We run goods-in halls where cartons arrive on pallets and are lifted onto belts by hand.
We want a floor-standing robot arm with a vacuum gripper to unload them. We will run and repair the machines ourselves.

1. Quantity and price: 120 machines a year. Aim for €45,000 each, without the control cabinet.
2. Load: 20 kg of cartons per lift, with 2 g allowed for handling. One lift covers up to 800 × 800 mm. The smallest carton is 200 × 200 mm and 3 kg. Carton tops differ by up to 40 mm.
3. Working zone: carton tops lie 300 to 1,600 mm above the floor. The gripper's middle works 1,100 to 1,400 mm from the machine's centre.
4. Swing: 300° in all, and a laden quarter turn in 2 s.
5. Handling: cartons lean by up to 5° in any direction, and the gripper must lie flat on them. It must set them down at any angle; a half turn makes no difference.
6. Site: 700 × 700 mm of floor, with M16 anchors. The whole machine weighs at most 550 kg, for our lifting truck.
7. Supplies: 400 V three-phase, 9 kW; air at 6 bar, at most 500 Nl/min.
8. Tools: the arm ends in an ISO 9409-1-80-6-M8 flange, because our other grippers have that pattern.
9. Failure: if air or power fails, the load stays held for 10 s.
10. Dust: cardboard dust must stay out of gears and bearings.
11. Repair and rescue: motors can be changed with the arm on its base. An overrun of the swing may cost us only a cheap part. Each axis can be freed singly to release a trapped person.
12. Maker: a machine builder with machining, sheet metal, welding, polymer printing and painting in house, and suppliers of castings, forgings, mouldings, extrusions, gears, heat treatment and drives.

# The design

**How far, and how heavy**

1. **Load.** Cartons weigh 20 kg, and I allow about 40 kg for the gripper, so the flange carries 60 kg. At 2 g the cartons pull 20 × 2 × 9.81 = 392 N.
2. **Reach.** With the plate face down, the wrist pivot lies 245 + 320 = 565 mm above the cup lips. The farthest pick puts it 1,215 mm out from the shoulder and 850 mm above it, or 1,483 mm away. An 885 mm upper arm and a forearm of 785 mm with a 150 mm offset give 885 + 799 = 1,684 mm, of which the elbow's limit of 150° leaves 1,661 mm.

**Lying flat on leaning cartons**

3. **Six axes.** A gantry needs legs outside the 700 mm floor space. A four-axis palletizer is cheaper, but its linkage keeps the plate level, so it can't follow a lean. Six axes can.
4. **Pedestal.** The shoulder stands 1,315 mm up, on a welded S235 box 500 mm square. A cast column would need a large pattern for a plain shape. The feet cover 596 × 596 mm.

**Gripping any 200 mm carton**

5. **Cup grid.** There are 13 × 13 cups, 32 mm across, at 75 mm pitch. A 200 mm carton always covers at least 2 × 2. It then needs 59 N / (4 × 804 mm²) = 18 kPa. At 100 mm pitch it might cover one cup and need 73 kPa, almost all that the ejectors can draw.
6. **Uncovered cups.** Each cup has a valve that shuts at 3 l/min. Shutting all of them takes 169 × 3 = 507 l/min; four ejectors draw 1,120. Bought spring plungers with 50 mm of stroke take up the uneven tops.
7. **Plate.** A hollow 18 mm aluminium tray under a 3 mm lid is both manifold and structure. 169 long hoses from a central manifold would be harder to route and repair.
8. **Failure.** The air valve is open without current and the release valve is shut. If air fails, a check valve closes in the plate's 14 litres of vacuum.

**Torque at each axis**

9. Holding torques are estimates for the worst pose, with the cartons' weight taken at the middle of the cup lips, still to be tested. Rated torque is motor × ratio × efficiency, or the reducer's limit if that is lower.

| Axis | Motor and gearing | Needs, N m | Rated / peak, N m |
|---|---|---|---|
| J1 | 9.5 N m × 152 × 0.8 | 810, see 10 | 1,150 / 3,000 |
| J2 | 6.8 × 410 × 0.8 | 2,044 | 2,200 / 4,000 |
| J3 | 7.6 × 185 × 0.8 | 861 | 1,100 / 2,500 |
| J4 | 2.4 × 168 × 0.75 | 253 | 300 / 675 |
| J5 | 2.4 × 186 × 0.75 | 274 | 280 / 460 |
| J6 | 0.75 × 120 × 0.75 | 30 | 67 / 180 |

10. **Swing.** The stretched, laden arm stores an estimated 540 J at 83°/s, so its inertia is 2 × 540 / 1.45² = 514 kg m². A quarter turn in 2 s leaves 0.92 s for each ramp: 1.58 rad/s² × 514 = 810 N m.
11. **Shoulder.** On the axis, the J2 motor would give 6.8 × 117 × 0.8 = 636 N m. A 24:84 spur pair costs less than a motor 3.5 times as strong, and puts the motor behind the axis.
12. **Wrist drives.** The J4 and J5 motors sit behind the elbow, where they help to balance the forearm. At the wrist their 6.2 kg would load J3 with 6.2 × 9.81 × 0.785 = 48 N m. J5's shaft runs through hollow J4 to a bevel pair. No straight shaft passes the curved wrist, so J6 has a frameless motor in the last drum.
13. **Main bearings.** J1's reducer carries the arm. Its tilt at 2 g is an estimated 4,860 N m with the wrist straight; I specify 5,200. That is only 7% more, so the tilt must be worked out again from weighed parts. J4 sees 1,250 and is specified for 1,440.
14. **Overrun.** A hardened pin under the turntable meets a soft S355 finger 1.6° beyond the range. The finger bends at about 5,800 N m, and two screws release it from below.

**Leads through turning joints**

15. All leads and the air line rise through J1 in one sleeve. Its free 830 mm takes 170° of twist, or 205° a metre; the cores bear 360°. J1's and J2's leads end at their motors; the rest go on in a conduit. J6's lead makes six loose turns round a guard in the elbow and a flat coil in the wrist.
16. The outside conduit limits J4 to ±45° and J6 to ±100° with this gripper. Leading air and signals inside, through rotary joints, would lift the limits, but adds cost and wear.

**Material where it moves least**

17. The base is cast iron, since its weight loads no motor. Swivel and upper arm are ductile iron, for stiffness. The housings beyond J3 are aluminium, because each kilogram at the elbow costs J2 9.81 × 0.885 = 8.7 N m.

**Making 120 a year**

- Pedestal: sawn box section and laser-cut plate, welded.
- Base, swivel, arm links and bridge: sand cast with 1.5° of draft, then milled at their seats. The price rules out milling such hollow shapes from solid.
- Gears: 16MnCr5, hobbed, case-hardened and ground.
- Hubs, drum and shafts: turned. Motor plate, gear cases, tray and ejector block: milled.
- Arm covers, hose clamps and drive guard: printed PA12; this quantity does not repay moulds.
- Bought: motors, reducers, bevel pair, bearings, seals, plungers, cups, valves and ejectors.

**Assembly and service**

1. Weld and anchor the pedestal; bolt the base into it.
2. Press wheels and bearings onto the loose reducer inputs, so no press loads the reducers. Build the swivel and set it on the base.
3. Fit cable tube, liner and stop finger from below, then the motors and upper arm.
4. Build the elbow on the bench and screw it to the arm. Slide on the forearm and close its wedge clamp.
5. Fit the wrist and lead J6's cable up into it; then fit the J6 drive, flange, bridge and vacuum plate.
6. Draw in the rest of the harness, grease, fit covers, set the joint zeros with a gauge and test each brake.

The J4 and J5 motors come off backward. Brake buttons and encoder cells sit on the service plate.

**Check against the brief**

The model still lacks the conduit route and the J5 load limit called for below, which hold up its release.

1. Price: not costed; parts and hours must be added up against the €45,000. Sand castings, printed covers, the J2 spur pair and two equal wrist motors serve it.
2. Load: 20 kg at 2 g: to be tested. At full stretch J2 would need about 2 × 2,044 = 4,088 N m, just over its peak; in the working zone the levers are shorter. The cup field is 932 × 932 mm and the stroke 50 mm: met. Grip on real board: to be tested.
3. Zone: reach met, 1,661 mm against 1,483. Clearance isn't shown: with the gripper 1,100 mm out, a corner of the plate, 780 mm from the gripper's middle, can come within 320 mm of J1's axis, and the pedestal's corners stand about 350 mm from it. Which plate angles clear them has to be settled.
4. Swing: met, 340°. Quarter turn in 2 s: within J1's rated torque by calculation, but to be tested.
5. Lean: missed in the lowest near picks. At 1,200 mm out and 300 mm up, the forearm hangs about 3° from plumb, and J4's 45° can't tip the plate 5° sideways. The outside conduit must be rerouted so that J4 can make half a turn there while J6 turns back as far; a quarter turn falls short, because J6's axis runs 80 mm beside J4's. The new loop and its clearances have to be worked out, and it may need more hose. Set-down angle: met, 200° of J6.
6. Floor: met, 596 mm. Mass: about 470 kg, an estimate to be weighed.
7. Power: the motors' ratings add up to 9 kW without losses, so the controller must still be set to cap what the axes draw together at 8.5 kW, which may slow some moves. The 24 V and 5 V supplies take 24 × 6 + 5 = 149 W more; the whole draw is to be tested. Air: about 420 Nl/min, to be tested.
8. Flange: met, six M8 on an 80 mm circle, 100 mm across, with a 50 mm recess and an 8 mm dowel.
9. Holding for 10 s: to be tested.
10. Dust: the gear rooms are closed and have lip seals; to be tested.
11. Motors: met for J1 to J5, with the arm slung before a motor and its brake come off; J6 means opening the wrist. Overrun: by calculation it costs one finger; to be tested. Rescue: six keyed buttons free the brakes singly, with the arm slung first; they need the cabinet's 24 V, which must be backed up for a power cut; the force to move each axis through its gears is to be tested.

Weak spots: with the tool's axis level, J5 has only 6 N m in hand, and cartons centred 100 mm below the cups would take 20 more, so it can't hold them there for long. Nor could it bear 2 g there (2 × 274 = 548 N m against a peak of 460). Before release the controller needs a limit that bars this pose under load; the model has none yet. The gripper may exceed 40 kg by a kilogram or two. Only J1 has a hard stop; J2 or J3 could overrun into someone, so the controller holds both within safety-rated limits. The upper arm may lean from 10° behind upright to level, and the elbow may open from 40° to 150°. Picks take about 4° to 75° of lean and 51° to 119° at the elbow, and lifting clear takes more. For these limits the J2 and J3 motors have safety-rated encoders, which are dearer. How far the arm runs on past a limit is to be tested. Forearm and hub are reamed together, so they are replaced as a pair.

design.py (build123d, millimetres) builds the pieces and their assembly, and ends with product, the parts list, where each made piece names the folder of its shop programs. Its other words: bodies: what moves as one, the first standing still; joins: how the copies of a body hold; joints: a tree, each at 0 in the pose drawn; couples: gears, screws, belts and cables; springs: their two ends; cables: drawn only; order: each copy with the way it comes from, and how far; show: about six seconds of the product at work; stands: false if it is held, hung or bolted down; mounted: what a wall, door or bench holds; yearly: how many are made in a year; spec: the ratings, loads, sizes and flows of such a product; drives: what moves each axis; tools: tool points with their payload; unit: two parts of one bought reducer or screw; tolerances: datums, sizes and fits that matter, by piece. Part 1 of 5:

FILE: design.py
"""Six-axis depalletizing arm on its pedestal, with a vacuum plate of 169 cups."""
import functools
import math
from bisect import bisect
from collections import namedtuple
from itertools import accumulate

from build123d import *


X, Y, Z = Vector(1, 0, 0), Vector(0, 1, 0), Vector(0, 0, 1)
PITCH = {3: 0.5, 4: 0.7, 5: 0.8, 6: 1, 8: 1.25, 10: 1.5, 12: 1.75, 16: 2}
CLEARANCE = {3: 3.4, 4: 4.5, 5: 5.5, 6: 6.6, 8: 9, 10: 11, 12: 13.5, 16: 17.5}
HEAD = {3: 5.5, 4: 7, 5: 8.5, 6: 10, 8: 13, 10: 16, 12: 18, 16: 24}  # ISO 4762
WASHER = {3: (3.2, 7, 0.5), 6: (6.4, 12, 1.6), 8: (8.4, 16, 1.6), 10: (10.5, 20, 2)}  # ISO 7089
DRAFT = 1.5
LEAD_IN, BROKEN = 0.5, 0.3
TIGHT, SNUG, SHRUNK = 0.04, 0.01, 0.08  # interference: of press fits, of inner rings (k5), of steel in aluminium that runs warm
BONDED = 0.03  # play of ground and turned seats for retaining compound
SLIP = 0.04  # play of turned and ground pilots, taken off the spigot
BACKLASH = 0.1
# Diamond pins clock what a spigot or a round dowel locates. Land and waist are shares of the diameter; the head is g6
DIAMOND_LAND, DIAMOND_WAIST, DIAMOND_NECK, DIAMOND_PLAY = 0.25, 0.7, 0.6, 0.01

Bolts = namedtuple("Bolts", "size length circle count start")
Holes = namedtuple("Holes", "kind face spots d depth pitch extra sink point", defaults=(0, 0, None, 0))
Seat = namedtuple("Seat", "face steps")
Groove = namedtuple("Groove", "z width root ring")  # for an O-ring (bore, cord) on a shaft
Gear = namedtuple("Gear", "module teeth width bore key hub")
Servo = namedtuple("Servo", "side length corner flange pilot bolts shaft collar key socket")
Dowel = namedtuple("Dowel", "d length out angle")
Reducer = namedtuple("Reducer", "ratio flange pilot nose output core case_bolts output_bolts cord race dowel")


def facing(way, x=0, y=0, z=0):
    """A plane through a point that looks along one of the axes."""
    return Plane((x, y, z), x_dir=Y if way.X else X, z_dir=way)


def ring(bolts):
    turns = [math.radians(bolts.start + 360 * k / bolts.count) for k in range(bolts.count)]
    return [(bolts.circle / 2 * math.cos(a), bolts.circle / 2 * math.sin(a)) for a in turns]


def corners(x, y):
    return [(x, y), (-x, y), (-x, -y), (x, -y)]


def clear(face, spots, size, depth, sink=None):
    """Clearance holes; sink: (diameter, depth) of a counterbore, or (diameter, 0) of a countersink."""
    return Holes("drill", face, spots, CLEARANCE[size], depth, sink=sink)


def tapped(face, spots, size, depth, pitch=None):
    """Blind tapped holes, drilled two and a half pitches deeper than their thread."""
    return Holes("tap", face, spots, size, depth, pitch or PITCH[size], 2.5 * (pitch or PITCH[size]))


def tapped_through(face, spots, size, depth, pitch=None):
    return Holes("tap", face, spots, size, depth, pitch or PITCH[size])


def ring_seat(face, spots, size):
    """Flat counterbores that squeeze an O-ring (bore, cord) by a quarter."""
    return Holes("drill", face, spots, size[0] + 2 * size[1], 0.75 * size[1])


def dowel_spot(pin):
    return ring(Bolts(pin.d, pin.length, 2 * pin.out, 1, pin.angle))


def dowel_hole(face, pin, through=0):
    """A reamed hole for half of a dowel, or one through a wall of that thickness."""
    return Holes("ream", face, dowel_spot(pin), pin.d, through or pin.length / 2 + 0.5, extra=0 if through else 1)


def zero_hole(way, x=0, y=0, z=0):
    """One of a pair on the two links of a joint: at the joint's zero, the two pins of the mastering gauge enter both"""
    return Holes("ream", facing(way, x, y, z).offset(1), [(0, 0)], 4, 6, extra=1, point=1.15)


def spigot(d):
    """What slips into a seat of diameter d; the boring head goes to 100, and larger seats are milled."""
    return d - (SLIP if d <= 70 else 0.1 if d <= 125 else 0.15)


def housing(bearing):
    """The seat of a ball bearing's outer ring: M7, or with play for retaining compound."""
    d = BEARINGS[bearing][1]
    return d + BONDED if bearing in SLID_IN else d - (0.01 if d <= 50 else 0.02)


def cable_way(size, length):
    """The half section of a stock tube (outside, inside) whose inner edges are broken."""
    return [(size[1] / 2, 0, BROKEN), (size[0] / 2, 0), (size[0] / 2, length), (size[1] / 2, length, BROKEN)]


def centres(*gears):
    return sum(gear.module * gear.teeth for gear in gears) / 2


# ---------------------------------------------------------------- axes, and the pose
SHOULDER_OUT, SHOULDER_UP = 185, 1315
UPPER_ARM = 885
ELBOW_OFFSET = 150
FOREARM = 785
WRIST_OFFSET, WRIST = 80, 245
FRONT = 270  # where the middle of J1's range points
SWING, LEAN, DIP = 220, 28, 62  # the arm's bearing, the upper arm from upright, the forearm from level

ON_SWIVEL = Rot(0, 0, SWING)
ON_ARM = ON_SWIVEL * Pos(SHOULDER_OUT, 0, SHOULDER_UP) * Rot(0, LEAN - 90, 0)
ON_ELBOW = ON_ARM * Pos(UPPER_ARM, 0, 0) * Rot(0, 90 - LEAN + DIP, 0) * Pos(0, 0, ELBOW_OFFSET)
ON_WRIST = ON_ELBOW * Pos(FOREARM, 0, 0) * Rot(0, 90 - DIP, 0)
ON_TOOL = Pos((ON_WRIST * Pos(WRIST, WRIST_OFFSET, 0)).position)

# ---------------------------------------------------------------- motors, reducers and gears
# Pairs are (diameter, length). Lengths of a reducer run from the face that it is screwed on.
J1_SERVO = Servo(140, 200, 20, 14, (110, 5), Bolts(8, 30, 165, 4, 45), (24, 49.5), (30, 12), 8, 72)
J2_SERVO = J1_SERVO._replace(length=150, socket=54)
J3_SERVO = J1_SERVO._replace(socket=174)  # its socket stands outside the elbow's barrel
WRIST_SERVO = Servo(80, 128, 11, 8, (70, 3), Bolts(5, 20, 90, 4, 45), (19, 35), (24, 6), 6, 46)
J1_REDUCER = Reducer(69, (250, 22), (210, 22), (210, 50), (176, 58), 78, Bolts(10, 40, 230, 12, 15), Bolts(12, 40, 146, 8, 22.5), 3, (200, 26), Dowel(10, 24, 73, 0))
J2_REDUCER = Reducer(117, (266, 22), (226, 44), (206, 42), (170, 48), 38, Bolts(10, 40, 247, 16, 11.25), Bolts(12, 40, 136, 12, 15), 3, (196, 18), Dowel(8, 20, 68, 0))
J3_REDUCER = Reducer(185, (198, 22), (154, 46), (198, 22), (124, 28), 40, Bolts(8, 30, 180, 12, 15), Bolts(10, 30, 104, 12, 15), 3, (142, 12), Dowel(8, 20, 52, 0))
J4_REDUCER = Reducer(80, (147, 29), (122, 17), (126, 35), (100, 41), 50, Bolts(5, 40, 135, 12, 15), Bolts(8, 30, 80, 8, 22.5), 1.5, (124, 28), Dowel(6, 16, 40, 0))
J5_REDUCER = Reducer(120, (124, 12), (100, 34), (104, 17), (82, 22), 24, Bolts(5, 30, 113, 12, 15), Bolts(8, 25, 54, 10, 18), 1.5, (98, 10), Dowel(5, 12, 35, 180))
J6_REDUCER = Reducer(120, (110, 14), (110, 0), (94, 22), (76, 26), 30, Bolts(4, 25, 102, 12, 15), Bolts(6, 16, 63, 6, 15), 0, (90, 11), Dowel(5, 12, 31.5, 45))
GREASE_WAY, GREASE_WAY_OUT = 12, 4
MAIN_PINION = Gear(2, 30, 24, 24, 8, (40, 14))
J2_PINION = MAIN_PINION._replace(teeth=24)
J1_WHEEL = Gear(2, 66, 22, 70, 8, None)
J2_WHEEL = Gear(2, 84, 22, 30, 8, None)
J4_PINION = Gear(1.5, 19, 16, 12, 4, (17, 3))
J4_WHEEL = Gear(1.5, 40, 14, 46, 0, None)
J5_PINION = Gear(1.5, 29, 14, 19, 6, (30, 15.5))
J5_WHEEL = Gear(1.5, 30, 12, 10, 3, (16, 6))
SPLINE = Gear(0.5, 18, 18, 0, 0, None)  # on the J5 shaft's nose
BEVEL_PINION = Gear(1.5, 20, 8, 0, 0, (20 + SNUG, 54))  # hub: diameter, and its end from the apex
BEVEL_WHEEL = Gear(1.5, 30, 8, 20, 0, (40 + SNUG, 30))
KEY_DEPTH = {3: (1.8, 1.4), 4: (2.5, 1.8), 6: (3.5, 2.8), 8: (4, 3.3)}  # DIN 6885: in the shaft, in the hub
KEY_LENGTH = 10
BEARINGS = {"6813": (65, 85, 10), "6005": (25, 47, 12), "6001": (12, 28, 8), "6900": (10, 22, 6), "6801": (12, 21, 5), "6808": (40, 52, 7), "71804": (20, 32, 7)}
SLID_IN = ("6813", "6005", "6808")  # pressed on beside the reducers' wheels, they slide into their seats, where a removable retaining compound holds them

# ---------------------------------------------------------------- conduit and its clamps
HOSE, HOSE_GRIP = 21, 0.6
TRUNK = 28
SADDLE, SADDLE_CAP, SADDLE_CAP_SEAT, SADDLE_SCREWS = (56, 62, 24), 20, 11, [(0, -22), (0, 22)]
SADDLE_HOLE, SADDLE_SLOT, CLAMP_SLEEVE, SLEEVE_COLLAR = 22, 44, (6.4, 8, SADDLE[2] + SADDLE_CAP_SEAT), (12, 1)
SPOUT, SADDLE_FLOOR = (26, 16), 2.5  # the spout lines the hole by which the cables enter the elbow

# ---------------------------------------------------------------- pedestal
PEDESTAL, PEDESTAL_TOP, SKIRT = 500, 1140, 190
SHEET = 2
FRAME = PEDESTAL - 2 * SHEET
POST, POST_WALL = 80, 6
POST_AT = (FRAME - POST) / 2
RAIL, RAIL_WALL = (40, 80), 3
STAY, STAY_POST, STAY_THICK, STAY_CLAMP_UP = (452, 40), (70, 102), 10, 70  # it lies across two rails, and holds the harness on J1's axis
FOOT, FOOT_THICK, FOOT_OUT = 150, 10, 15
ANCHOR, ANCHORS = 18, [(52, -30), (-30, 52)]  # for M16 floor anchors
BASE_FLANGE, BASE_THICK = 400, 25
BASE_TOP = PEDESTAL_TOP - SHEET
DECK_TOP, DECK_THICK, DECK_HOLE = BASE_TOP - BASE_THICK, 20, 342
POST_LENGTH = DECK_TOP - DECK_THICK - FOOT_THICK
PANEL_SCREWS = [235 + 280 * k for k in range(4)]  # heights
PANEL_HEIGHT = BASE_TOP - SKIRT
BASE_BOLTS, BASE_DOWELS, BASE_DOWEL = corners(165, 165), [(110, 165), (-165, -110)], (12, 30)
COVER_HOLE = 308
SERVICE, SERVICE_THICK, SERVICE_UP = (300, 240), 4, 860
SERVICE_WINDOW, SERVICE_SCREWS = (270, 210), corners(142, 112)
CONNECTOR, CONNECTOR_AT, CONNECTOR_WINDOW = (144, 44, 29), (-35, -70), (112, 35)  # Han 24 B bulkhead housing
CONNECTOR_INSERT, CONNECTOR_GLAND = 14, (33, 40)  # the gland anchors the harness
CONNECTOR_SCREWS = [(CONNECTOR_AT[0] + x, CONNECTOR_AT[1] + y) for x, y in corners(65, 16)]
AIR_INLET_AT, AIR_THREAD = (90, -70), 20
AIR_VALVE, AIR_VALVE_AT, AIR_VALVE_SCREWS, AIR_VALVE_PORTS = (90, 32, 42), (86, 82), [(-39, 0), (39, 0)], (22, 0, -20)  # ports: in, out, coil
EARTH_AT, BASE_EARTH_AT, LUG = (110, -30), (0, -50), (9, 14, 0.8)  # the lug: its ring, its tongue, its thickness
CLINCH_NUT = (5.4, 0.9, 7.9, 2)  # M4: shank and body
BOARD, STANDOFF = 1.6, 8
BRAKE_BOARD, BRAKE_BOARD_AT, BRAKE_BOARD_HOLES = (150, 56), (-40, 62), [*corners(70, 23), (-20, 6), (20, 6)]
BUTTONS, BUTTON_HOLE = [(-50 + 20 * k, 17) for k in range(6)], 14
KEY_SWITCH, KEY_SWITCH_AT = (19, 36), (6, 10)  # its thread and length
CELL_BOARD, CELL_BOARD_AT, CELL_BOARD_HOLES = (90, 40), (-70, -8), corners(40, 15)
CELL, CELL_CLIP, CELL_CLIP_AT, CELL_PITCH = (14.5, 50), (64, 30, 14), (70, 30), 22  # ER14505
CELL_CLIP_SCREWS, CELL_CLIP_EAR = [(-26, 0), (26, 0)], 4
BRAKE_PLUG_AT, CELL_PLUGS_AT, ENCODER_PLUG_AT = (0, -19), [(26, 7), (26, -7)], (-22, 0)  # on their boards
ON_SERVICE = facing(-Y, 0, PEDESTAL / 2 + SERVICE_THICK, SERVICE_UP).location
ON_STAY = facing(-Y, 0, -SADDLE[2], SKIRT + RAIL[1]).location

POST_HOLES = [tapped_through(plane, [(0, 0)], 6, POST_WALL) for z in PANEL_SCREWS
              for plane in (facing(X, POST / 2, 0, z - FOOT_THICK), facing(Y, 0, POST / 2, z - FOOT_THICK))]
DECK_HOLES = [tapped_through(facing(Z, z=DECK_THICK), BASE_BOLTS, 16, DECK_THICK),
              Holes("ream", facing(Z, z=DECK_THICK), BASE_DOWELS, BASE_DOWEL[0], DECK_THICK)]
STAY_TAPS = tapped_through(facing(Z, 0, STAY_CLAMP_UP, STAY_THICK), [(y, x) for x, y in SADDLE_SCREWS], 6, STAY_THICK)
PANEL_HOLES = [(x, z - SKIRT) for x in (-POST_AT, POST_AT) for z in PANEL_SCREWS]
CLINCH_HOLES = Holes("drill", facing(Z, 0, SERVICE_UP - SKIRT, SHEET), SERVICE_SCREWS, CLINCH_NUT[0], SHEET)
STANDOFFS = [(at[0] + x, at[1] + y) for at, holes in ((BRAKE_BOARD_AT, BRAKE_BOARD_HOLES), (CELL_BOARD_AT, CELL_BOARD_HOLES)) for x, y in holes]
SERVICE_HOLES = [*((x, y, CLEARANCE[4]) for x, y in SERVICE_SCREWS), *((BRAKE_BOARD_AT[0] - x, BRAKE_BOARD_AT[1] + y, BUTTON_HOLE) for x, y in BUTTONS),
                 (*AIR_INLET_AT, AIR_THREAD + 0.5), (*KEY_SWITCH_AT, KEY_SWITCH[0] + 0.2)]
SERVICE_INSIDE = facing(Z, z=SERVICE_THICK)
SERVICE_TAPS = [tapped_through(SERVICE_INSIDE, [*CONNECTOR_SCREWS, EARTH_AT, *((at[0] + x, at[1] + y) for at, spots in ((CELL_CLIP_AT, CELL_CLIP_SCREWS), (AIR_VALVE_AT, AIR_VALVE_SCREWS)) for x, y in spots)], 4, SERVICE_THICK),
                Holes("drill", SERVICE_INSIDE, STANDOFFS, 4.2, SERVICE_THICK)]

# ---------------------------------------------------------------- base and J1 (heights over the floor)
J1_SEAT, J1_MOTOR_UP = 1098, 1200
J1_OUTPUT = J1_SEAT - J1_REDUCER.output[1]
BASE_BOTTOM, BASE_CUP, BASE_WALL, RECESS = J1_OUTPUT - 22, 330, 10, 3
BASE_SPIGOT, BASE_SOLE, DRAINS = (336, 9), (190, 3), Bolts(8, 0, 250, 6, 0)
# J1's stop: a short hard pin under the turntable meets the tip of a soft finger, 1.6 degrees beyond the range. The finger tapers so that it bends all along, at 5800 N m:
# twice the drive's peak. It takes up the 540 J of the stretched, laden arm in 5 degrees, or in 11 with the motor pushing, and is then unscrewed from below and renewed
J1_STOP, J1_STOP_OUT, J1_STOP_DEEP = (20, 46), 137, 34
FINGER, FINGER_THICK, FINGER_KEY, FINGER_BAR = (38, 17, 78), 20, (55.4, 8), (120, 36)  # its root, its tip, its height over the base's underside
FINGER_BOLTS, STOP_WINDOW, STOP_FACING, SIGHT_HOLE = Bolts(12, 60, 92, 2, 0), (56, 29, 4.5), 40, (20, 1072)
STOP_PIN_D = J1_STOP[0] - 2 * BONDED
STOP_PIN = [(0, 0), (STOP_PIN_D / 2, 0, 1), (STOP_PIN_D / 2, J1_STOP[1], 1), (0, J1_STOP[1])]
J1_ZERO = Dowel(8, 0, 138, -90)  # at J1's zero a gauge pin drops through the turntable into the base
CABLE_TUBE, CABLE_TUBE_TOP, CABLE_TUBE_FLANGE = (50, 45), J1_MOTOR_UP - 3.5, (76, 5)
CABLE_TUBE_BOLTS = Bolts(4, 12, 64, 4, 45)
LINER, LINER_TOP, LINER_FLANGE, LINER_SEAT = (44.5, 41), J1_MOTOR_UP + 2, (54, 5), 25  # it lines the tube and the swivel's mouth
GREASE_PLUG, J1_OUTLET_AT, OUTLET_RING = (10, 10), (-46, 0), (11, 1.5)  # J1 is filled at the gear dome, over its reducer, and drains under it
CABLE_TUBE_GROOVE = Groove(J1_OUTPUT + 2.5 - BASE_BOTTOM + CABLE_TUBE_FLANGE[1], 2, 47.7, (47.5, 1.5))  # seals in the reducer's output
J1_SEAL = (CABLE_TUBE[0], 65, 7)  # DIN 3760
J1_WHEEL_UP, J1_BEARING_UP, J1_SEAL_UP = 1151, 1176, 1190
J1_MOTOR_OUT, J1_MOTOR_CLEAR = -centres(MAIN_PINION, J1_WHEEL), J1_SERVO.side / 2 + 2
BASE_UNDER = facing(-Z, z=BASE_BOTTOM - DECK_TOP)  # the base's origin lies on the deck
BASE_PILOT = Seat(facing(Z, z=J1_OUTPUT + RECESS - DECK_TOP), [(J1_REDUCER.output[0], RECESS)])
BASE_BORE = Seat(BASE_UNDER.offset(BASE_SOLE[1]), [BASE_SOLE, (CABLE_TUBE[0] + 1, J1_OUTPUT - BASE_BOTTOM + BASE_SOLE[1])])
DRAIN_HOLES = Holes("drill", BASE_BORE.face, ring(DRAINS), DRAINS.size, J1_OUTPUT - BASE_BOTTOM + BASE_SOLE[1] + RECESS)
BASE_HOLES = [clear(BASE_UNDER, ring(J1_REDUCER.output_bolts), 12, J1_OUTPUT - BASE_BOTTOM), tapped(BASE_UNDER, [*ring(CABLE_TUBE_BOLTS), BASE_EARTH_AT], 4, 9),
              clear(facing(Z, z=BASE_THICK), BASE_BOLTS, 16, BASE_THICK), Holes("ream", facing(Z, z=BASE_THICK), BASE_DOWELS, BASE_DOWEL[0], BASE_THICK)]
STOP_SEAT, STOP_DEEP = BASE_UNDER.shift_origin(BASE_UNDER.origin + Y * J1_STOP_OUT), J1_OUTPUT + RECESS + 6 - BASE_BOTTOM
STOP_HOLES = [tapped_through(STOP_SEAT, ring(FINGER_BOLTS), FINGER_BOLTS.size, STOP_DEEP), Holes("drill", facing(Y, 0, BASE_CUP / 2, SIGHT_HOLE[1] - DECK_TOP), [(0, 0)], SIGHT_HOLE[0], BASE_WALL + 4)]
FINGER_HOLES = clear(facing(-Y, 0, -FINGER_BAR[1], FINGER_THICK / 2), ring(FINGER_BOLTS), FINGER_BOLTS.size, FINGER_BAR[1])
J1_OUTLET = tapped_through(BASE_UNDER, [J1_OUTLET_AT], GREASE_PLUG[0], J1_OUTPUT - BASE_BOTTOM)
J1_OUTLET_SEAT = ring_seat(BASE_PILOT.face.offset(-RECESS), [J1_OUTLET_AT], OUTLET_RING)
BASE_CLOCKING = [dowel_hole(facing(Z, z=J1_OUTPUT - DECK_TOP), J1_REDUCER.dowel), dowel_hole(BASE_PILOT.face, J1_ZERO._replace(length=24, angle=FRONT - J1_ZERO.angle))._replace(point=2.3)]

# ---------------------------------------------------------------- swivel and J2 (x forward, y along J2, z over the floor)
TURNTABLE, TURNTABLE_TOP = 300, 1141
GEAR_DOME, MOTOR_BLOCK = (168, 1195), (-169, 146)  # the dome: across, top; the block under the J1 motor: its back, its width
SHOULDER, SHOULDER_BACK, SHOULDER_CORNER, SHOULDER_ROUND = 290, 21, 34, (26, 8)
J2_SEAT, SHOULDER_SIDE, J2_MOTOR_SIDE, J2_MOTOR_PAD = -68, 37, 40, 134
J2_RIM = (280, 24)
J2_MOTOR_ANGLE = 26  # under the level, behind the axis
J2_MOTOR_AT = Vector(SHOULDER_OUT, J2_MOTOR_SIDE, SHOULDER_UP) - X.rotate(Axis.Y, -J2_MOTOR_ANGLE) * centres(J2_PINION, J2_WHEEL)
J2_WHEEL_SIDE, J2_BEARING_SIDE = -9, 16
GREASE_OUT, J1_GREASE_UP = 83, 1162
SWIVEL_TOP, TURNTABLE_RIDGE = J1_MOTOR_UP + 4, TURNTABLE_TOP + 3  # on the parting plane
# The collar, in two halves, grips the harness where it leaves J1. Plate and feet: across, along, corner; neck: diameter, top
COLLAR_PLATE, COLLAR_FEET, COLLAR_TOP, COLLAR_NECK, COLLAR_GAP = (36, 58, 12), (16, 124, 7), J1_MOTOR_UP + 10, (32.4, J1_MOTOR_UP + 26), 1
COLLAR_BOLTS, COLLAR_CLIP = Bolts(5, 16, 108, 2, 90), (7, 0.6)  # the clip: width and thickness
FOOT_CLAMP_OUT = 117  # the conduit starts in a clamp on the turntable
FOOT_PAD = Plane((0, -FOOT_CLAMP_OUT, TURNTABLE_RIDGE - FOOT_CLAMP_OUT * math.tan(math.radians(DRAFT))), x_dir=-X, z_dir=Z.rotate(Axis.X, DRAFT))
PINION_ROOM = (72, 64)
J2_ROOM, SHOULDER_WALL = (-32, 12), 16  # the hollow in the shoulder, from side to side
J1_FACE, J2_FACE = facing(-Z, z=J1_SEAT), facing(-Y, SHOULDER_OUT, J2_SEAT, SHOULDER_UP)
J1_MOTOR_FACE, J2_MOTOR_FACE = facing(Z, J1_MOTOR_OUT, 0, J1_MOTOR_UP), facing(Y, *J2_MOTOR_AT)
J1_BORES = Seat(J1_FACE, [(J1_REDUCER.pilot[0], J1_REDUCER.pilot[1] + 2), (144, J1_BEARING_UP - 1 - J1_SEAT), (housing("6813"), J1_BEARING_UP + BEARINGS["6813"][2] - J1_SEAT),
                          (73, J1_SEAL_UP - 1 - J1_SEAT), (J1_SEAL[1], J1_SEAL_UP + J1_SEAL[2] - J1_SEAT), (CABLE_TUBE[1], J1_MOTOR_UP + 7 - J1_SEAT)])
J2_BORES = Seat(J2_FACE.offset(J2_RIM[1]), [(J2_REDUCER.flange[0] + 2, J2_RIM[1]), (J2_REDUCER.pilot[0], J2_RIM[1] + J2_ROOM[0] - J2_SEAT)])
J2_FLOOR = Seat(facing(-Y, SHOULDER_OUT, J2_ROOM[1], SHOULDER_UP), [(180, J2_BEARING_SIDE - 1 - J2_ROOM[1])])
J2_BEARING_SEAT = Seat(facing(-Y, SHOULDER_OUT, J2_BEARING_SIDE - 1, SHOULDER_UP), [(housing("6005"), BEARINGS["6005"][2] + 1), (38, BEARINGS["6005"][2] + 3)])
J1_MOTOR_BORES, J2_MOTOR_BORES = (Seat(face, [(J1_SERVO.pilot[0], J1_SERVO.pilot[1] + 1), (PINION_ROOM[0], deep)]) for face, deep in ((J1_MOTOR_FACE, PINION_ROOM[1]), (J2_MOTOR_FACE, J2_MOTOR_SIDE - J2_ROOM[1])))
CLAMP_HOLES = Holes("drill", J1_FACE, ring(J1_REDUCER.case_bolts)[2:4] + ring(J1_REDUCER.case_bolts)[8:10], 8.5, TURNTABLE_TOP + 4 - J1_SEAT)  # to hold it on the mill
GREASE_HOLES = tapped_through(facing(Y, SHOULDER_OUT, SHOULDER_SIDE, SHOULDER_UP), [(0, GREASE_OUT), (0, -GREASE_OUT)], GREASE_PLUG[0], SHOULDER_SIDE - J2_BEARING_SIDE + 1)
J1_FILLER = tapped_through(facing(Y, 0, GEAR_DOME[0] / 2, J1_GREASE_UP), [(0, 0)], GREASE_PLUG[0], (GEAR_DOME[0] - J1_BORES.steps[1][0]) / 2 + 0.5)
HARNESS_TAPS = [tapped(facing(Z, z=SWIVEL_TOP), ring(COLLAR_BOLTS), COLLAR_BOLTS.size, 12), tapped(FOOT_PAD, SADDLE_SCREWS, 6, 11.5)]
SWIVEL_HOLES = [tapped(J1_FACE, ring(J1_REDUCER.case_bolts), 10, 21), tapped(J2_FACE, ring(J2_REDUCER.case_bolts), 10, 21),
                tapped(J1_MOTOR_FACE, ring(J1_SERVO.bolts), 8, 18.5), tapped(J2_MOTOR_FACE, ring(J2_SERVO.bolts), 8, 18.5), GREASE_HOLES, CLAMP_HOLES,
                Holes("ream", J1_FACE, [(J1_STOP_OUT, 0)], J1_STOP[0], J1_STOP_DEEP, extra=2), J1_FILLER]
SWIVEL_ZEROS = [dowel_hole(J1_FACE, J1_ZERO, TURNTABLE_TOP + 1 - J1_SEAT), zero_hole(X, SHOULDER_OUT + SHOULDER / 2 - 1, -40, SHOULDER_UP)]

# ---------------------------------------------------------------- upper arm (x from J2 to J3, y along them, z to its back)
ARM_ROWS = [(-80, -200, -156, 34, 2.6), (-62, -224, -146, 64, 2.8), (-30, -241, -140, 86, 3), (20, -257, -138, 97, 3), (100, -276, -144, 100, 3), (200, -290, -155, 88, 3),
            (320, -298, -165, 75, 3), (450, -302, -178, 72, 3), (580, -298, -176, 78, 3), (700, -276, -161, 87, 3), (800, -246, -150, 92, 3), (885, -217, -148, 90, 3.2),
            (930, -199, -149, 74, 3), (958, -185, -151, 46, 2.8), (968, -174, -154, 22, 2.6)]
ARM_WALL = 8
J2_OUTPUT = J2_SEAT - J2_REDUCER.output[1]
J3_SEAT = -118
J3_OUTPUT = J3_SEAT - J3_REDUCER.output[1]
Hub = namedtuple("Hub", "x d length round floor well output bolts")  # floor: under the screws' heads; well: the opening over them
ARM_HUBS = (Hub(0, 204, 100, 50, J2_OUTPUT - 20, 162, J2_OUTPUT, J2_REDUCER.output_bolts), Hub(UPPER_ARM, 200, 40, 26, J3_OUTPUT - 15, 128, J3_OUTPUT, J3_REDUCER.output_bolts))
HUB_RECESS = 4
COVER_BOLTS, COVER_WALL, COVER_LIP, COVER_POST = Bolts(5, 16, 50, 3, 0), 2.5, 12, (14, 7)
COVER_ROOMS = (58, 12)  # under the lips: the shoulder's ends square before it runs thin, the elbow's clears the screws' heads
PLUG_HEAD, PLUG_SHANK, PLUG_BOSS = (48, 9), (30, 8), 54
OBLONG_HEAD = (34, 56, 6, 5)  # of the two plugs on the elbow: length, width, corner, height
PLUG_GROOVE = Groove(-4, 2.5, 26.9, (26.5, 2))
ARM_PLUGS = [facing(-Y, 165, -291, 0), facing(-Y, 710, -287, 0)]
ARM_PAD = facing(Z, 425, -236, 79)
ARM_PILOTS = [Seat(facing(Y, hub.x, hub.output + HUB_RECESS, 0), [(reducer.output[0], HUB_RECESS)]) for hub, reducer in zip(ARM_HUBS, (J2_REDUCER, J3_REDUCER))]
ARM_FLOORS = [facing(-Y, hub.x, hub.floor, 0) for hub in ARM_HUBS]
ARM_PORT_RING = (18, 2)  # round the ports by which grease passes the outputs of J2 and J3, and the J3 motor is unscrewed
ARM_PORTS = [tapped_through(floor, [(0, 0)], GREASE_PLUG[0], hub.output - hub.floor) for hub, floor in zip(ARM_HUBS, ARM_FLOORS)]
ARM_PORT_SEATS = [ring_seat(seat.face.offset(-HUB_RECESS), [(0, 0)], ARM_PORT_RING) for seat in ARM_PILOTS]
ARM_PLUG_HOLES = [Seat(face, [(PLUG_SHANK[0], 30)]) for face in ARM_PLUGS]
ARM_HOLES = [*(clear(floor, ring(hub.bolts), hub.bolts.size, hub.output - hub.floor) for hub, floor in zip(ARM_HUBS, ARM_FLOORS)),
             *(tapped_through(floor, ring(COVER_BOLTS), 5, hub.output - hub.floor) for hub, floor in zip(ARM_HUBS, ARM_FLOORS)), tapped_through(ARM_PAD, SADDLE_SCREWS, 6, 18), *ARM_PORTS]
ARM_DOWELS = [dowel_hole(seat.face.offset(-HUB_RECESS), reducer.dowel) for seat, reducer in zip(ARM_PILOTS, (J2_REDUCER, J3_REDUCER))]
ARM_ZEROS = [zero_hole(Z * side, hub.x, hub.output - 2, side * hub.d / 2) for hub, side in zip(ARM_HUBS, (-1, 1))]

# ---------------------------------------------------------------- elbow, J3 and J4 (x along J4, y along J3)
ELBOW_BACK, ELBOW_FRONT, ELBOW_WALL = -80, 319, 7
ELBOW_ROWS = [(ELBOW_BACK, -54, 54, 90, 5), (0, -65, 65, 90, 4), (120, -76, 74, 88, 3), (220, -79, 78, 83, 2.3), (ELBOW_FRONT, -79, 79, 79, 2)]
BARREL, BARREL_BORE = 212, 186
BARREL_END = 91
J3_MOTOR_SIDE, J3_WEB = -52, 18
ELBOW_KEEL = (60, 195, -110, 56)  # from, to, underside, width
ELBOW_MOUTH, J3_WINDOW, J3_WINDOW_AT = (150, 76, 26), (44, 80), 16
GROMMET, GROMMET_AT = (22, 16, 10), (9, -68)  # for the wrist motors' cables
J3_SHAFT_SCREW, J3_SHAFT_WEB, J3_SHAFT_WAY = (8, 25), 10, 15
J4_SEAT = 285
J4_OUTPUT = J4_SEAT + J4_REDUCER.output[1]
WRIST_MOTOR_SIDE = centres(J4_PINION, J4_WHEEL)
J4_BEARING_AT, J4_LUG, J4_WHEEL_AT = 234, (224, -23, 44), 246  # the lug: its back, its edge, its height
BULKHEAD, BULKHEAD_HUB = 8, (60, 12)  # it shuts the J4 gears into a grease room
GUARD, GUARD_FLANGE, GUARD_LENGTH = (36, 33), (58, 2), 100  # round the J6 cable in J4
GUARD_SEAL, J4_SEAL = (GUARD[0], 47, 7), (16, 24, 5)  # DIN 3760
J4_GREASE_AT = 256
MOTOR_PLATE = (180, 108, 15, 30)
MOTOR_PLATE_SCREWS, MOTOR_PLATE_DOWELS, MOTOR_PLATE_DOWEL = corners(64, 45.5), [(0, 45.5), (0, -45.5)], (5, 16)
ELBOW_PAD = facing(Z, 120, 0, 80)
ELBOW_PLUGS = [facing(Z, 15, 0, 69), facing(Z, 190, 0, 80)]
J3_FACE, J3_MOTOR_FACE = facing(-Y, 0, J3_SEAT, -ELBOW_OFFSET), facing(Y, 0, J3_MOTOR_SIDE, -ELBOW_OFFSET)
J4_FACE, ELBOW_BACK_FACE, GROMMET_FACE = facing(X, J4_SEAT), facing(-X, ELBOW_BACK), facing(-X, ELBOW_BACK, *GROMMET_AT)
J3_BORES = Seat(J3_FACE, [(J3_REDUCER.pilot[0], J3_MOTOR_SIDE - J3_WEB - J3_SEAT), (J3_SERVO.pilot[0], J3_MOTOR_SIDE - J3_SEAT)])
J4_BORES = Seat(facing(X, ELBOW_FRONT), [(J4_REDUCER.flange[0] + 1, ELBOW_FRONT - J4_SEAT), (J4_REDUCER.pilot[0], ELBOW_FRONT - J4_SEAT + J4_REDUCER.pilot[1] + 2)])
BULKHEAD_FRONT = J4_BEARING_AT + BEARINGS["6001"][2]
J4_BEARING_SEAT = Seat(facing(X, BULKHEAD_FRONT, -WRIST_MOTOR_SIDE), [(housing("6001"), BEARINGS["6001"][2]), (J4_SEAL[1], BEARINGS["6001"][2] + 1 + J4_SEAL[2])])
GUARD_SEAL_SEAT = Seat(facing(X, BULKHEAD_FRONT), [GUARD_SEAL[1:], (GUARD[0] + 4, BULKHEAD_HUB[1])])
J4_GREASE_HOLES = [tapped_through(face, [(0, 0)], GREASE_PLUG[0], ELBOW_WALL + 2) for face in (facing(Y, J4_GREASE_AT, 82), facing(-Z, J4_GREASE_AT, 0, -79.5))]
# J3 is filled through its output and drains on the motor's side of the reducer, through the web
J3_OUTLET_WAY, J3_OUTLET_SIDE, J3_OUTLET_OUT = (-Z).rotate(Axis.Y, 22.5), -62.5, BARREL / 2 - 1
J3_OUTLET = tapped(Plane(Vector(0, J3_OUTLET_SIDE, -ELBOW_OFFSET) + J3_OUTLET_WAY * J3_OUTLET_OUT, x_dir=Y, z_dir=J3_OUTLET_WAY), [(0, 0)], GREASE_PLUG[0], 13)._replace(extra=40)
ELBOW_ZEROS = [zero_hole(-X, 2.8 - BARREL / 2, J3_SEAT + 10, -ELBOW_OFFSET), zero_hole(Z, J4_SEAT - 10, 0, ELBOW_ROWS[-1][2])]
J4_SHAFT_HOLE = Holes("drill", J4_BEARING_SEAT.face, [(0, 0)], 22, J4_BEARING_SEAT.face.origin.X - J4_LUG[0])
ELBOW_PLUG_HOLES = [Seat(face, [(PLUG_SHANK[0], 16)]) for face in ELBOW_PLUGS]
J3_MOTOR_TAPS = tapped(J3_MOTOR_FACE, ring(J3_SERVO.bolts), 8, 18.5)
J3_CLAMPS, CLAMP_SINK = ring(Bolts(6, 0, 172, 4, 0)), (13, 6)  # to bolt it down on the mill
J3_CLAMP_HOLES = [clear(J3_FACE, J3_CLAMPS, 6, J3_MOTOR_SIDE - J3_SEAT), *(Holes("drill", face, J3_CLAMPS, *CLAMP_SINK, extra=1, point=3.9) for face in (J3_FACE, J3_MOTOR_FACE))]
ELBOW_HOLES = [tapped(J3_FACE, ring(J3_REDUCER.case_bolts), 8, 19), tapped(J4_FACE, ring(J4_REDUCER.case_bolts), 5, 12.5),
               tapped(ELBOW_BACK_FACE, MOTOR_PLATE_SCREWS, 5, 12), Holes("ream", ELBOW_BACK_FACE, MOTOR_PLATE_DOWELS, MOTOR_PLATE_DOWEL[0], 8, extra=2),
               tapped_through(ELBOW_PAD, SADDLE_SCREWS, 6, 18), Holes("drill", ELBOW_PAD, [(0, 0)], SPOUT[0], 18), Holes("drill", GROMMET_FACE.offset(8), [(0, 0)], GROMMET[0], 70, sink=(GROMMET[0] + 5, 8))]
PLATE_OUTSIDE = facing(Z, z=MOTOR_PLATE[2])  # the motor plate's own z points to the motors
# The J5 spur pair runs in a grease case of its own on the motor plate. Its z runs from that plate toward J4
GEAR_CASE, GEAR_ROOM, J4_HEAD_ROOM, J5_SEAL = (146, 70, 33, 24), 50, 33, (12, 19, 5)  # length, width, height, corner; the seal DIN 3760
GEAR_CASE_SCREWS, GEAR_CASE_DOWELS, GEAR_CASE_DOWEL = [(x, y) for x in (-30, 56) for y in (-28, 28)], [(22, -28), (22, 28)], (4, 12)
TAIL_SHIM, J5_PINION_DEEP, TAIL_ROOM = (10, 13, 1), 29, (16, 11.5)
WHEEL_BEARING_AT = J5_WHEEL.hub[1] + J5_WHEEL.width + 2 * TAIL_SHIM[2]
J5_SEAL_AT, GEAR_CASE_FRONT = WHEEL_BEARING_AT + BEARINGS["6900"][2] + 0.5, facing(Z, z=GEAR_CASE[2])
GEAR_ROOMS = [Seat(facing(-Z), [(GEAR_ROOM, WHEEL_BEARING_AT), (housing("6900"), J5_SEAL_AT - 0.3), (J5_SEAL[1], J5_SEAL_AT + J5_SEAL[2]), (J5_SEAL[0] + 1, GEAR_CASE[2])]),
              Seat(facing(-Z, WRIST_MOTOR_SIDE), [(GEAR_ROOM, J5_PINION_DEEP)]), Seat(facing(-Z, -WRIST_MOTOR_SIDE), [(J4_HEAD_ROOM, GEAR_CASE[2])])]
GEAR_CASE_HOLES = [clear(facing(-Z), GEAR_CASE_SCREWS, 4, GEAR_CASE[2]), Holes("ream", facing(-Z), GEAR_CASE_DOWELS, GEAR_CASE_DOWEL[0], GEAR_CASE_DOWEL[1] / 2 + 0.5, extra=1)]
PLATE_PILOTS = [Seat(facing(Z, side * WRIST_MOTOR_SIDE, 0, MOTOR_PLATE[2]), [(WRIST_SERVO.pilot[0], WRIST_SERVO.pilot[1] + 0.5), (d, MOTOR_PLATE[2])]) for side, d in ((-1, J4_HEAD_ROOM), (1, GEAR_ROOM))]
PLATE_BEARING = Seat(facing(-Z), [(housing("6900"), BEARINGS["6900"][2]), TAIL_ROOM])
PLATE_HOLES = [clear(PLATE_OUTSIDE, MOTOR_PLATE_SCREWS, 5, MOTOR_PLATE[2]), Holes("ream", facing(-Z), MOTOR_PLATE_DOWELS, MOTOR_PLATE_DOWEL[0], MOTOR_PLATE[2]),
               tapped_through(PLATE_OUTSIDE, [(side * WRIST_MOTOR_SIDE + x, y) for side in (-1, 1) for x, y in ring(WRIST_SERVO.bolts)], 5, MOTOR_PLATE[2])]
WRIST_MOTOR_BACK = ELBOW_BACK - MOTOR_PLATE[2]
PLATE_TAPS = [tapped(facing(-Z), GEAR_CASE_SCREWS, 4, 8), GEAR_CASE_HOLES[1]]
GEAR_PLUGS = [tapped(facing(Y * side, WRIST_MOTOR_SIDE, side * MOTOR_PLATE[1] / 2, 5.5), [(0, 0)], 5, 7)._replace(extra=(MOTOR_PLATE[1] - GEAR_ROOM) / 2 - 6) for side in (-1, 1)]  # filler and vent
# The drive guard: a hood on the gear case and a tube over each shaft, so that no cable touches what turns fast. Tubes: outside, inside, end
HOOD, HOOD_WALL, HOOD_SCREWS, HOOD_EAR = (36, 11), 3, [(-WRIST_MOTOR_SIDE / 2, -23), (-WRIST_MOTOR_SIDE / 2, 23)], (10, 5)
J4_SHROUD, J5_SHROUD, SHROUD_WEB, SHROUD_NOSE = (24, 20, J4_LUG[0] - 1), (22, 18, 192), 105, (J4_SHAFT_HOLE.d - 0.3, 18.5, 4)
ELBOW_EARTH_AT, COIL_FROM = (32, 28), 124
GEAR_CASE_TAPS = tapped(GEAR_CASE_FRONT, [*HOOD_SCREWS, ELBOW_EARTH_AT], 4, 9.5)

# Turned pieces: half sections as (radius, length), or (radius, length, chamfer); a negative chamfer is a round.
J4_SHAFT_FROM, J4_SHAFT_SOCKET, J4_SHAFT_HEAD = WRIST_MOTOR_BACK + 8, WRIST_SERVO.shaft[1] - 7.5, 31
J4_SHAFT_NECK = J4_BEARING_AT - J4_SHAFT_FROM
J4_SHAFT_LENGTH = J4_SHAFT_NECK + BEARINGS["6001"][2] + J4_PINION.hub[1] + J4_PINION.width - 0.5
J4_SHAFT = [(0, J4_SHAFT_SOCKET), (WRIST_SERVO.shaft[0] / 2, J4_SHAFT_SOCKET), (WRIST_SERVO.shaft[0] / 2, 0, LEAD_IN), (J4_SHAFT_HEAD / 2, 0, LEAD_IN), (J4_SHAFT_HEAD / 2, 36), (J4_SEAL[0] / 2, 46), (J4_SEAL[0] / 2, J4_SHAFT_NECK, 0.8),
            (J4_PINION.bore / 2, J4_SHAFT_NECK), (J4_PINION.bore / 2, J4_SHAFT_LENGTH, LEAD_IN), (0, J4_SHAFT_LENGTH)]
J4_KEY_AT = J4_SHAFT_LENGTH - 8
J4_SET_SCREW = tapped_through(facing(-X, -J4_SHAFT_HEAD / 2, 0, J4_SHAFT_SOCKET / 2), [(0, 0)], 5, 7)
J4_ACCESS = tapped_through(facing(-Y, J4_SHAFT_FROM + J4_SHAFT_SOCKET / 2, -ELBOW_ROWS[0][3] - 0.5), [(0, 0)], 5, ELBOW_ROWS[0][3] - ELBOW_MOUTH[0] / 2 + 1)  # for the key of that set screw
GEAR_CASE_ACCESS = clear(facing(-X, -GEAR_CASE[0] / 2, 0, J4_ACCESS.face.origin.X - ELBOW_BACK), [(0, 0)], 5, GEAR_CASE[0] / 2 - WRIST_MOTOR_SIDE - J4_HEAD_ROOM / 2 + 0.5)
J4_SHAFT_TAP = tapped(facing(Z, z=J4_SHAFT_LENGTH), [(0, 0)], 4, 10)
J5_SHAFT_FROM, J5_SHAFT_TO, J5_SHAFT_D = ELBOW_BACK - BEARINGS["6900"][2] + 0.5, FOREARM - 31, BEARINGS["6801"][0] - BONDED
J5_SHAFT_LENGTH, J5_SHAFT_NECK = J5_SHAFT_TO - J5_SHAFT_FROM, ELBOW_BACK + WHEEL_BEARING_AT + BEARINGS["6900"][2] - J5_SHAFT_FROM
SPLINE_D, SPLINE_NECK = SPLINE.module * (SPLINE.teeth + 2), J5_SHAFT_LENGTH - 30
SPLINE_RELIEF = Groove(J5_SHAFT_LENGTH - SPLINE.width - 3, 6, 7.6, None)  # the hob runs out in it
J5_SHAFT = [(0, 0), (J5_WHEEL.bore / 2, 0, LEAD_IN), (J5_WHEEL.bore / 2, J5_SHAFT_NECK), (J5_SHAFT_D / 2, J5_SHAFT_NECK, BROKEN), (J5_SHAFT_D / 2, SPLINE_NECK, LEAD_IN),
            (SPLINE_D / 2, SPLINE_NECK), (SPLINE_D / 2, J5_SHAFT_LENGTH, 2.5), (0, J5_SHAFT_LENGTH)]
J5_KEY_AT = J5_SHAFT_NECK - 15
J5_SHAFT_TAP = tapped(facing(-Z), [(0, 0)], 4, 10)

# ---------------------------------------------------------------- forearm and J5 (the elbow's coordinates)
BAND, BAND_FROM, FOREARM_FROM = 158, 321, 347
# The blue band is a wedge clamp in two halves. It draws the forearm's lip onto the hub's with 60 kN, half as much again as 2 g asks with the wrist straight
JOINT_AT, LIP, NECK, FOREARM_LIP, HUB_LIP, HUB_SPIGOT, HUB_BOSS = 332, 130, 120, 7, 3, 100, 64
JOINT_DOWELS = [Dowel(5, 12, (NECK + HUB_SPIGOT) / 4, angle) for angle in (0, 150)]  # both carry torque, so their holes are reamed through the hub into the forearm, and the two stay a pair
HUB_OUTPUT, HUB_JOINT, HUB_LENGTH = J4_OUTPUT - BAND_FROM, JOINT_AT - BAND_FROM, 54
WEDGE_FOOT = HUB_JOINT - HUB_LIP - (LIP - NECK) / 2
BAND_WIDTH, BAND_GAP, BAND_JAW, BAND_ROOT = FOREARM_FROM - BAND_FROM - 0.5, 1, NECK + 1, LIP + 2
BAND_GROOVE = (WEDGE_FOOT + (BAND_ROOT - NECK) / 2, HUB_JOINT + FOREARM_LIP)
FOREARM_CLAMP = [(BAND_JAW / 2, 0), (BAND / 2, 0), (BAND / 2, BAND_WIDTH), (BAND_JAW / 2, BAND_WIDTH), (BAND_JAW / 2, BAND_GROOVE[1]), (BAND_ROOT / 2, BAND_GROOVE[1]),
                 (BAND_ROOT / 2, BAND_GROOVE[0]), (BAND_JAW / 2, WEDGE_FOOT + (BAND_JAW - NECK) / 2)]
BAND_SCREW, BAND_SCREW_OUT, BAND_SCREW_SEAT, BAND_SCREWS = (5, 25), 72, 10, [(0, -6), (0, 6)]
BAND_SEAT, BAND_NOTCH = facing(Y, BAND_SCREW_OUT, BAND_SCREW_SEAT, BAND_WIDTH / 2), (36, 9)  # a notch for each head
BAND_HOLES = [clear(BAND_SEAT, BAND_SCREWS, BAND_SCREW[0], BAND_SCREW_SEAT - BAND_GAP / 2),
              tapped(facing(-Y, -BAND_SCREW_OUT, BAND_GAP / 2, BAND_WIDTH / 2), BAND_SCREWS, BAND_SCREW[0], 15.5)]
SLEEVE, SLEEVE_LENGTH, GLUE_GAP = (16, 14), 185, 0.1  # round the J5 shaft

HUB_CHAMBER, HUB_BEARING_AT, HUB_SCREW_SEAT = HUB_LENGTH - 18, HUB_LENGTH - BEARINGS["6801"][2], HUB_OUTPUT + 16
SLEEVE_TO = HUB_BEARING_AT - 3
FOREARM_HUB = [((SLEEVE[0] + GLUE_GAP) / 2, HUB_CHAMBER, LEAD_IN), (26, HUB_CHAMBER), (26, HUB_OUTPUT + GUARD_FLANGE[1]), (GUARD_FLANGE[0] / 2, HUB_OUTPUT + GUARD_FLANGE[1]), (GUARD_FLANGE[0] / 2, HUB_OUTPUT),
               (J4_REDUCER.output[0] / 2, HUB_OUTPUT), (J4_REDUCER.output[0] / 2, 0, LEAD_IN), (NECK / 2, 0, LEAD_IN), (NECK / 2, WEDGE_FOOT), (LIP / 2, HUB_JOINT - HUB_LIP), (LIP / 2, HUB_JOINT, BROKEN),
               (spigot(HUB_SPIGOT) / 2, HUB_JOINT), (spigot(HUB_SPIGOT) / 2, HUB_SCREW_SEAT, 1), (HUB_BOSS / 2, HUB_SCREW_SEAT), (HUB_BOSS / 2, HUB_LENGTH, 1),
               (housing("6801") / 2, HUB_LENGTH, LEAD_IN), (housing("6801") / 2, HUB_BEARING_AT), (9, HUB_BEARING_AT),
               (9, HUB_BEARING_AT - 1), (SLEEVE[1] / 2, HUB_BEARING_AT - 1), (SLEEVE[1] / 2, SLEEVE_TO), ((SLEEVE[0] + GLUE_GAP) / 2, SLEEVE_TO)]
GUARD_TUBE = [(GUARD[1] / 2, 0, LEAD_IN), ((GUARD_FLANGE[0] - SLIP) / 2, 0), ((GUARD_FLANGE[0] - SLIP) / 2, GUARD_FLANGE[1]), (GUARD[0] / 2, GUARD_FLANGE[1]),
              (GUARD[0] / 2, GUARD_LENGTH, LEAD_IN), (GUARD[1] / 2, GUARD_LENGTH, LEAD_IN)]
HUB_CABLE_OUT, HUB_EARTH_AT, HUB_FRONT = 19, (0, 24), facing(Z, z=HUB_LENGTH)
CABLE_GUIDE, CABLE_GUIDE_LENGTH = (12, 11), 330  # keeps the J6 cable off the J5 shaft
HUB_HOLES = [clear(facing(Z, z=HUB_SCREW_SEAT), ring(J4_REDUCER.output_bolts), 8, HUB_SCREW_SEAT - HUB_OUTPUT), dowel_hole(facing(Z, z=HUB_SCREW_SEAT), J4_REDUCER.dowel, HUB_SCREW_SEAT - HUB_OUTPUT),
             *(dowel_hole(facing(Z, z=HUB_JOINT), pin, HUB_JOINT) for pin in JOINT_DOWELS)]
HUB_WAYS = [*(Holes("drill", HUB_FRONT, [(side * HUB_CABLE_OUT, 0)], d, HUB_LENGTH - HUB_CHAMBER) for side, d in ((-1, CABLE_GUIDE[0] + GLUE_GAP), (1, 5))), tapped(HUB_FRONT, [HUB_EARTH_AT], 4, 9)]
FOREARM_END, FOREARM_WALL = 88, 6
FOREARM_RIBS = [(FOREARM_FROM, -77, FOREARM_FROM, 77, 77, 2), (400, -75, 400, 71, 73, 2), (460, -69, 460, 52, 67, 2.1), (520, -63, 520, 31, 62, 2.2), (580, -60, 580, 21, 58, 2.3),
                (640, -59, 636, 19, 56, 2.3), (700, -55, 676, 22, 55, 2.3), (760, -42, 700, 32, 56, 2.2), (810, -14, 712, 47, 59, 2.1), (842, 32, 718, 66, 63, 2),
                (FOREARM + 65, FOREARM_END, FOREARM - 65, FOREARM_END, 65, 2)]
J5_RING, J5_SHIM = (133, 23), 6
J5_SEAT = FOREARM_END + J5_SHIM
J5_OUTPUT, J5_BACK = J5_SEAT + J5_REDUCER.output[1], J5_SEAT - J5_REDUCER.pilot[1]
J5_FACE = facing(Y, FOREARM, FOREARM_END)
FOREARM_SOCKET = Seat(facing(-X, JOINT_AT), [(HUB_SPIGOT, FOREARM_FROM + 14 - JOINT_AT)])
FOREARM_ROOT = [(0, 0), (LIP / 2, 0), (LIP / 2, FOREARM_LIP), (NECK / 2, FOREARM_LIP), (NECK / 2, FOREARM_FROM - JOINT_AT), (0, FOREARM_FROM - JOINT_AT)]
FOREARM_DOWELS = [dowel_hole(FOREARM_SOCKET.face, pin._replace(angle=-pin.angle)) for pin in JOINT_DOWELS]
J5_BORE = Seat(J5_FACE, [(J5_REDUCER.pilot[0], FOREARM_END - J5_BACK + 1)])
J5_TAPS = tapped(J5_FACE, ring(J5_REDUCER.case_bolts), 5, 13.5)
FOREARM_ZEROS = [zero_hole(Z, FOREARM_FROM + 7, 0, FOREARM_RIBS[0][4] - 0.5), zero_hole(Z, FOREARM, FOREARM_END - 10, FOREARM_RIBS[-1][4] - 0.5)]
# Through this port the J6 cable is led into the wrist tube and the bevel case is greased
FOREARM_PORT = tapped_through(Plane((FOREARM + 1, -33, 0), x_dir=Z, z_dir=(-Y).rotate(Axis.Z, 30)), [(0, 0)], 25, 11, 1.5)
WRIST_RING = [(J5_REDUCER.pilot[0] / 2, 0, LEAD_IN), (J5_RING[0] / 2, 0, 1), (J5_RING[0] / 2, J5_RING[1], 1), (J5_REDUCER.flange[0] / 2 + 0.5, J5_RING[1], LEAD_IN),
              (J5_REDUCER.flange[0] / 2 + 0.5, J5_SHIM), (J5_REDUCER.pilot[0] / 2, J5_SHIM, LEAD_IN)]
WRIST_RING_HOLES = clear(facing(-Z), ring(J5_REDUCER.case_bolts), 5, J5_SHIM)
J5_INPUT_BORE, J5_INPUT_END = 14, 13
# The wrist tube stands still in the bevel case, and a gland in its top holds the J6 cable, which so is never twisted or bent by J5
WRIST_TUBE, WRIST_TUBE_TOP, WRIST_GLAND = (12, 9), J5_OUTPUT + 13, (10, 1, 7)  # the gland's thread, pitch and length
WRIST_TUBE_TAP = tapped(facing(Z, z=WRIST_TUBE_TOP), [(0, 0)], WRIST_GLAND[0], WRIST_GLAND[2], WRIST_GLAND[1])
# The bevel case holds the bevel pair in grease. Its origin is their apex
CASE_BACK, CASE_HALF, CASE_UNDER, CASE_FLOOR, CASE_CHIN, CASE_SPIGOT = -42, 29, -22.5, 1, -7, (57, 3)
PINION_SHOULDER, WHEEL_SHOULDER, WHEEL_ROOM = 26, 22, (49, 8.5)
PINION_SEAL, WRIST_SEAL = (30, 37, 4), (WRIST_TUBE[0], 19, 5)  # DIN 3760
# The pinion runs in a cartridge, on two angular-contact bearings back to back, which a nut draws onto their spacer. A shim under the cartridge and one behind the wheel set the mesh.
# Lengths run from the apex
CARTRIDGE, CARTRIDGE_FLANGE, CARTRIDGE_RIB, PINION_SPACER = 37, (45, 58), 28, (20, 23.5, 6)  # the flange: across flats and corners
PINION_SHIM, WHEEL_SHIM, NUT_PITCH = (CARTRIDGE, CARTRIDGE_FLANGE[0], 0.5), (BEVEL_WHEEL.bore + TIGHT, 28, 0.5), 1
SPACER_FROM = PINION_SHOULDER + BEARINGS["71804"][2]
SPACER_TO, CARTRIDGE_SEAT, CARTRIDGE_END = SPACER_FROM + PINION_SPACER[2], PINION_SHIM[2] - CASE_BACK, BEVEL_PINION.hub[1]
NUT_FROM, PINION_SEAL_AT = SPACER_TO + BEARINGS["71804"][2], CARTRIDGE_END - PINION_SEAL[2] - 0.5
PINION_CARTRIDGE = [(housing("71804") / 2, PINION_SHOULDER, BROKEN), (spigot(CARTRIDGE) / 2, PINION_SHOULDER, LEAD_IN), (spigot(CARTRIDGE) / 2, CARTRIDGE_SEAT), (CARTRIDGE_FLANGE[1] / 2, CARTRIDGE_SEAT, LEAD_IN),
                    (CARTRIDGE_FLANGE[1] / 2, CARTRIDGE_END, LEAD_IN), (PINION_SEAL[1] / 2, CARTRIDGE_END, LEAD_IN), (PINION_SEAL[1] / 2, PINION_SEAL_AT), (housing("71804") / 2, PINION_SEAL_AT, LEAD_IN),
                    (housing("71804") / 2, SPACER_TO), (CARTRIDGE_RIB / 2, SPACER_TO), (CARTRIDGE_RIB / 2, SPACER_FROM), (housing("71804") / 2, SPACER_FROM)]
CARTRIDGE_SCREWS, CARTRIDGE_SINK = corners(17.5, 17.5), (6.5, 3.5)
CARTRIDGE_HOLES = clear(facing(Z, z=CARTRIDGE_END), CARTRIDGE_SCREWS, 3, CARTRIDGE_END - CARTRIDGE_SEAT, CARTRIDGE_SINK)
NUT_CORE = PINION_SPACER[0] - NUT_PITCH
PINION_NUT = [(NUT_CORE / 2, NUT_FROM), (PINION_SPACER[1] / 2, NUT_FROM), (PINION_SPACER[1] / 2, NUT_FROM + 1), (PINION_SEAL[0] / 2, NUT_FROM + 1), (PINION_SEAL[0] / 2, CARTRIDGE_END, 0.8), (NUT_CORE / 2, CARTRIDGE_END)]
NUT_HOLES = [tapped_through(facing(Z, z=CARTRIDGE_END), [(0, 0)], PINION_SPACER[0], CARTRIDGE_END - NUT_FROM, NUT_PITCH),
             Holes("drill", facing(Z, z=CARTRIDGE_END), [(-12.3, 0), (12.3, 0)], 2.5, 3, extra=0.5, point=0.75)]  # for a pin spanner
CASE_SIDE = [(CASE_BACK, CASE_UNDER, 0), (CASE_CHIN, CASE_UNDER, 19), (CASE_CHIN, CASE_FLOOR, 4.2), (CASE_HALF, CASE_FLOOR, 10), (CASE_HALF, J5_BACK + CASE_SPIGOT[1], 0), (CASE_BACK, J5_BACK + CASE_SPIGOT[1], 0)]
CASE_PLAN = [(CASE_BACK, -CASE_HALF, 6), (CASE_HALF, -CASE_HALF, 6), (CASE_HALF, CASE_HALF, 6), (CASE_BACK, CASE_HALF, 6)]
CASE_BELLY = [(x, y, CASE_HALF - 1 if x > 0 else corner) for x, y, corner in CASE_PLAN]
CASE_TOP, CASE_SCREWS, CASE_SCREW_SEAT, CASE_DOWEL = J5_BACK + CASE_SPIGOT[1], corners(22.5, 23.5), J5_BACK - 12, Dowel(4, 12, 36, 180)
WHEEL_SEAT = Seat(facing(Y, y=CASE_TOP), [(BEARINGS["6808"][1] + 1.2, CASE_TOP - BEVEL_WHEEL.hub[1]), (housing("6808"), CASE_TOP - WHEEL_SHOULDER), (WHEEL_ROOM[0], CASE_TOP - WHEEL_ROOM[1])])
PINION_SEAT = Seat(facing(-X, CASE_BACK), [(CARTRIDGE, 0.5 - CASE_BACK - PINION_SHOULDER), (34, -17 - CASE_BACK), (27, -14 - CASE_BACK)])
CARTRIDGE_TAPS = tapped(PINION_SEAT.face, CARTRIDGE_SCREWS, 3, 9)
CASE_PLUGS = tapped_through(facing(-Y, y=CASE_FLOOR), [(13, -10), (13, 10)], 5, WHEEL_ROOM[1] - CASE_FLOOR)
CASE_TOP_HOLES = [clear(facing(Y, y=J5_BACK), CASE_SCREWS, 4, J5_BACK - CASE_SCREW_SEAT), dowel_hole(facing(Y, y=J5_BACK), CASE_DOWEL)]
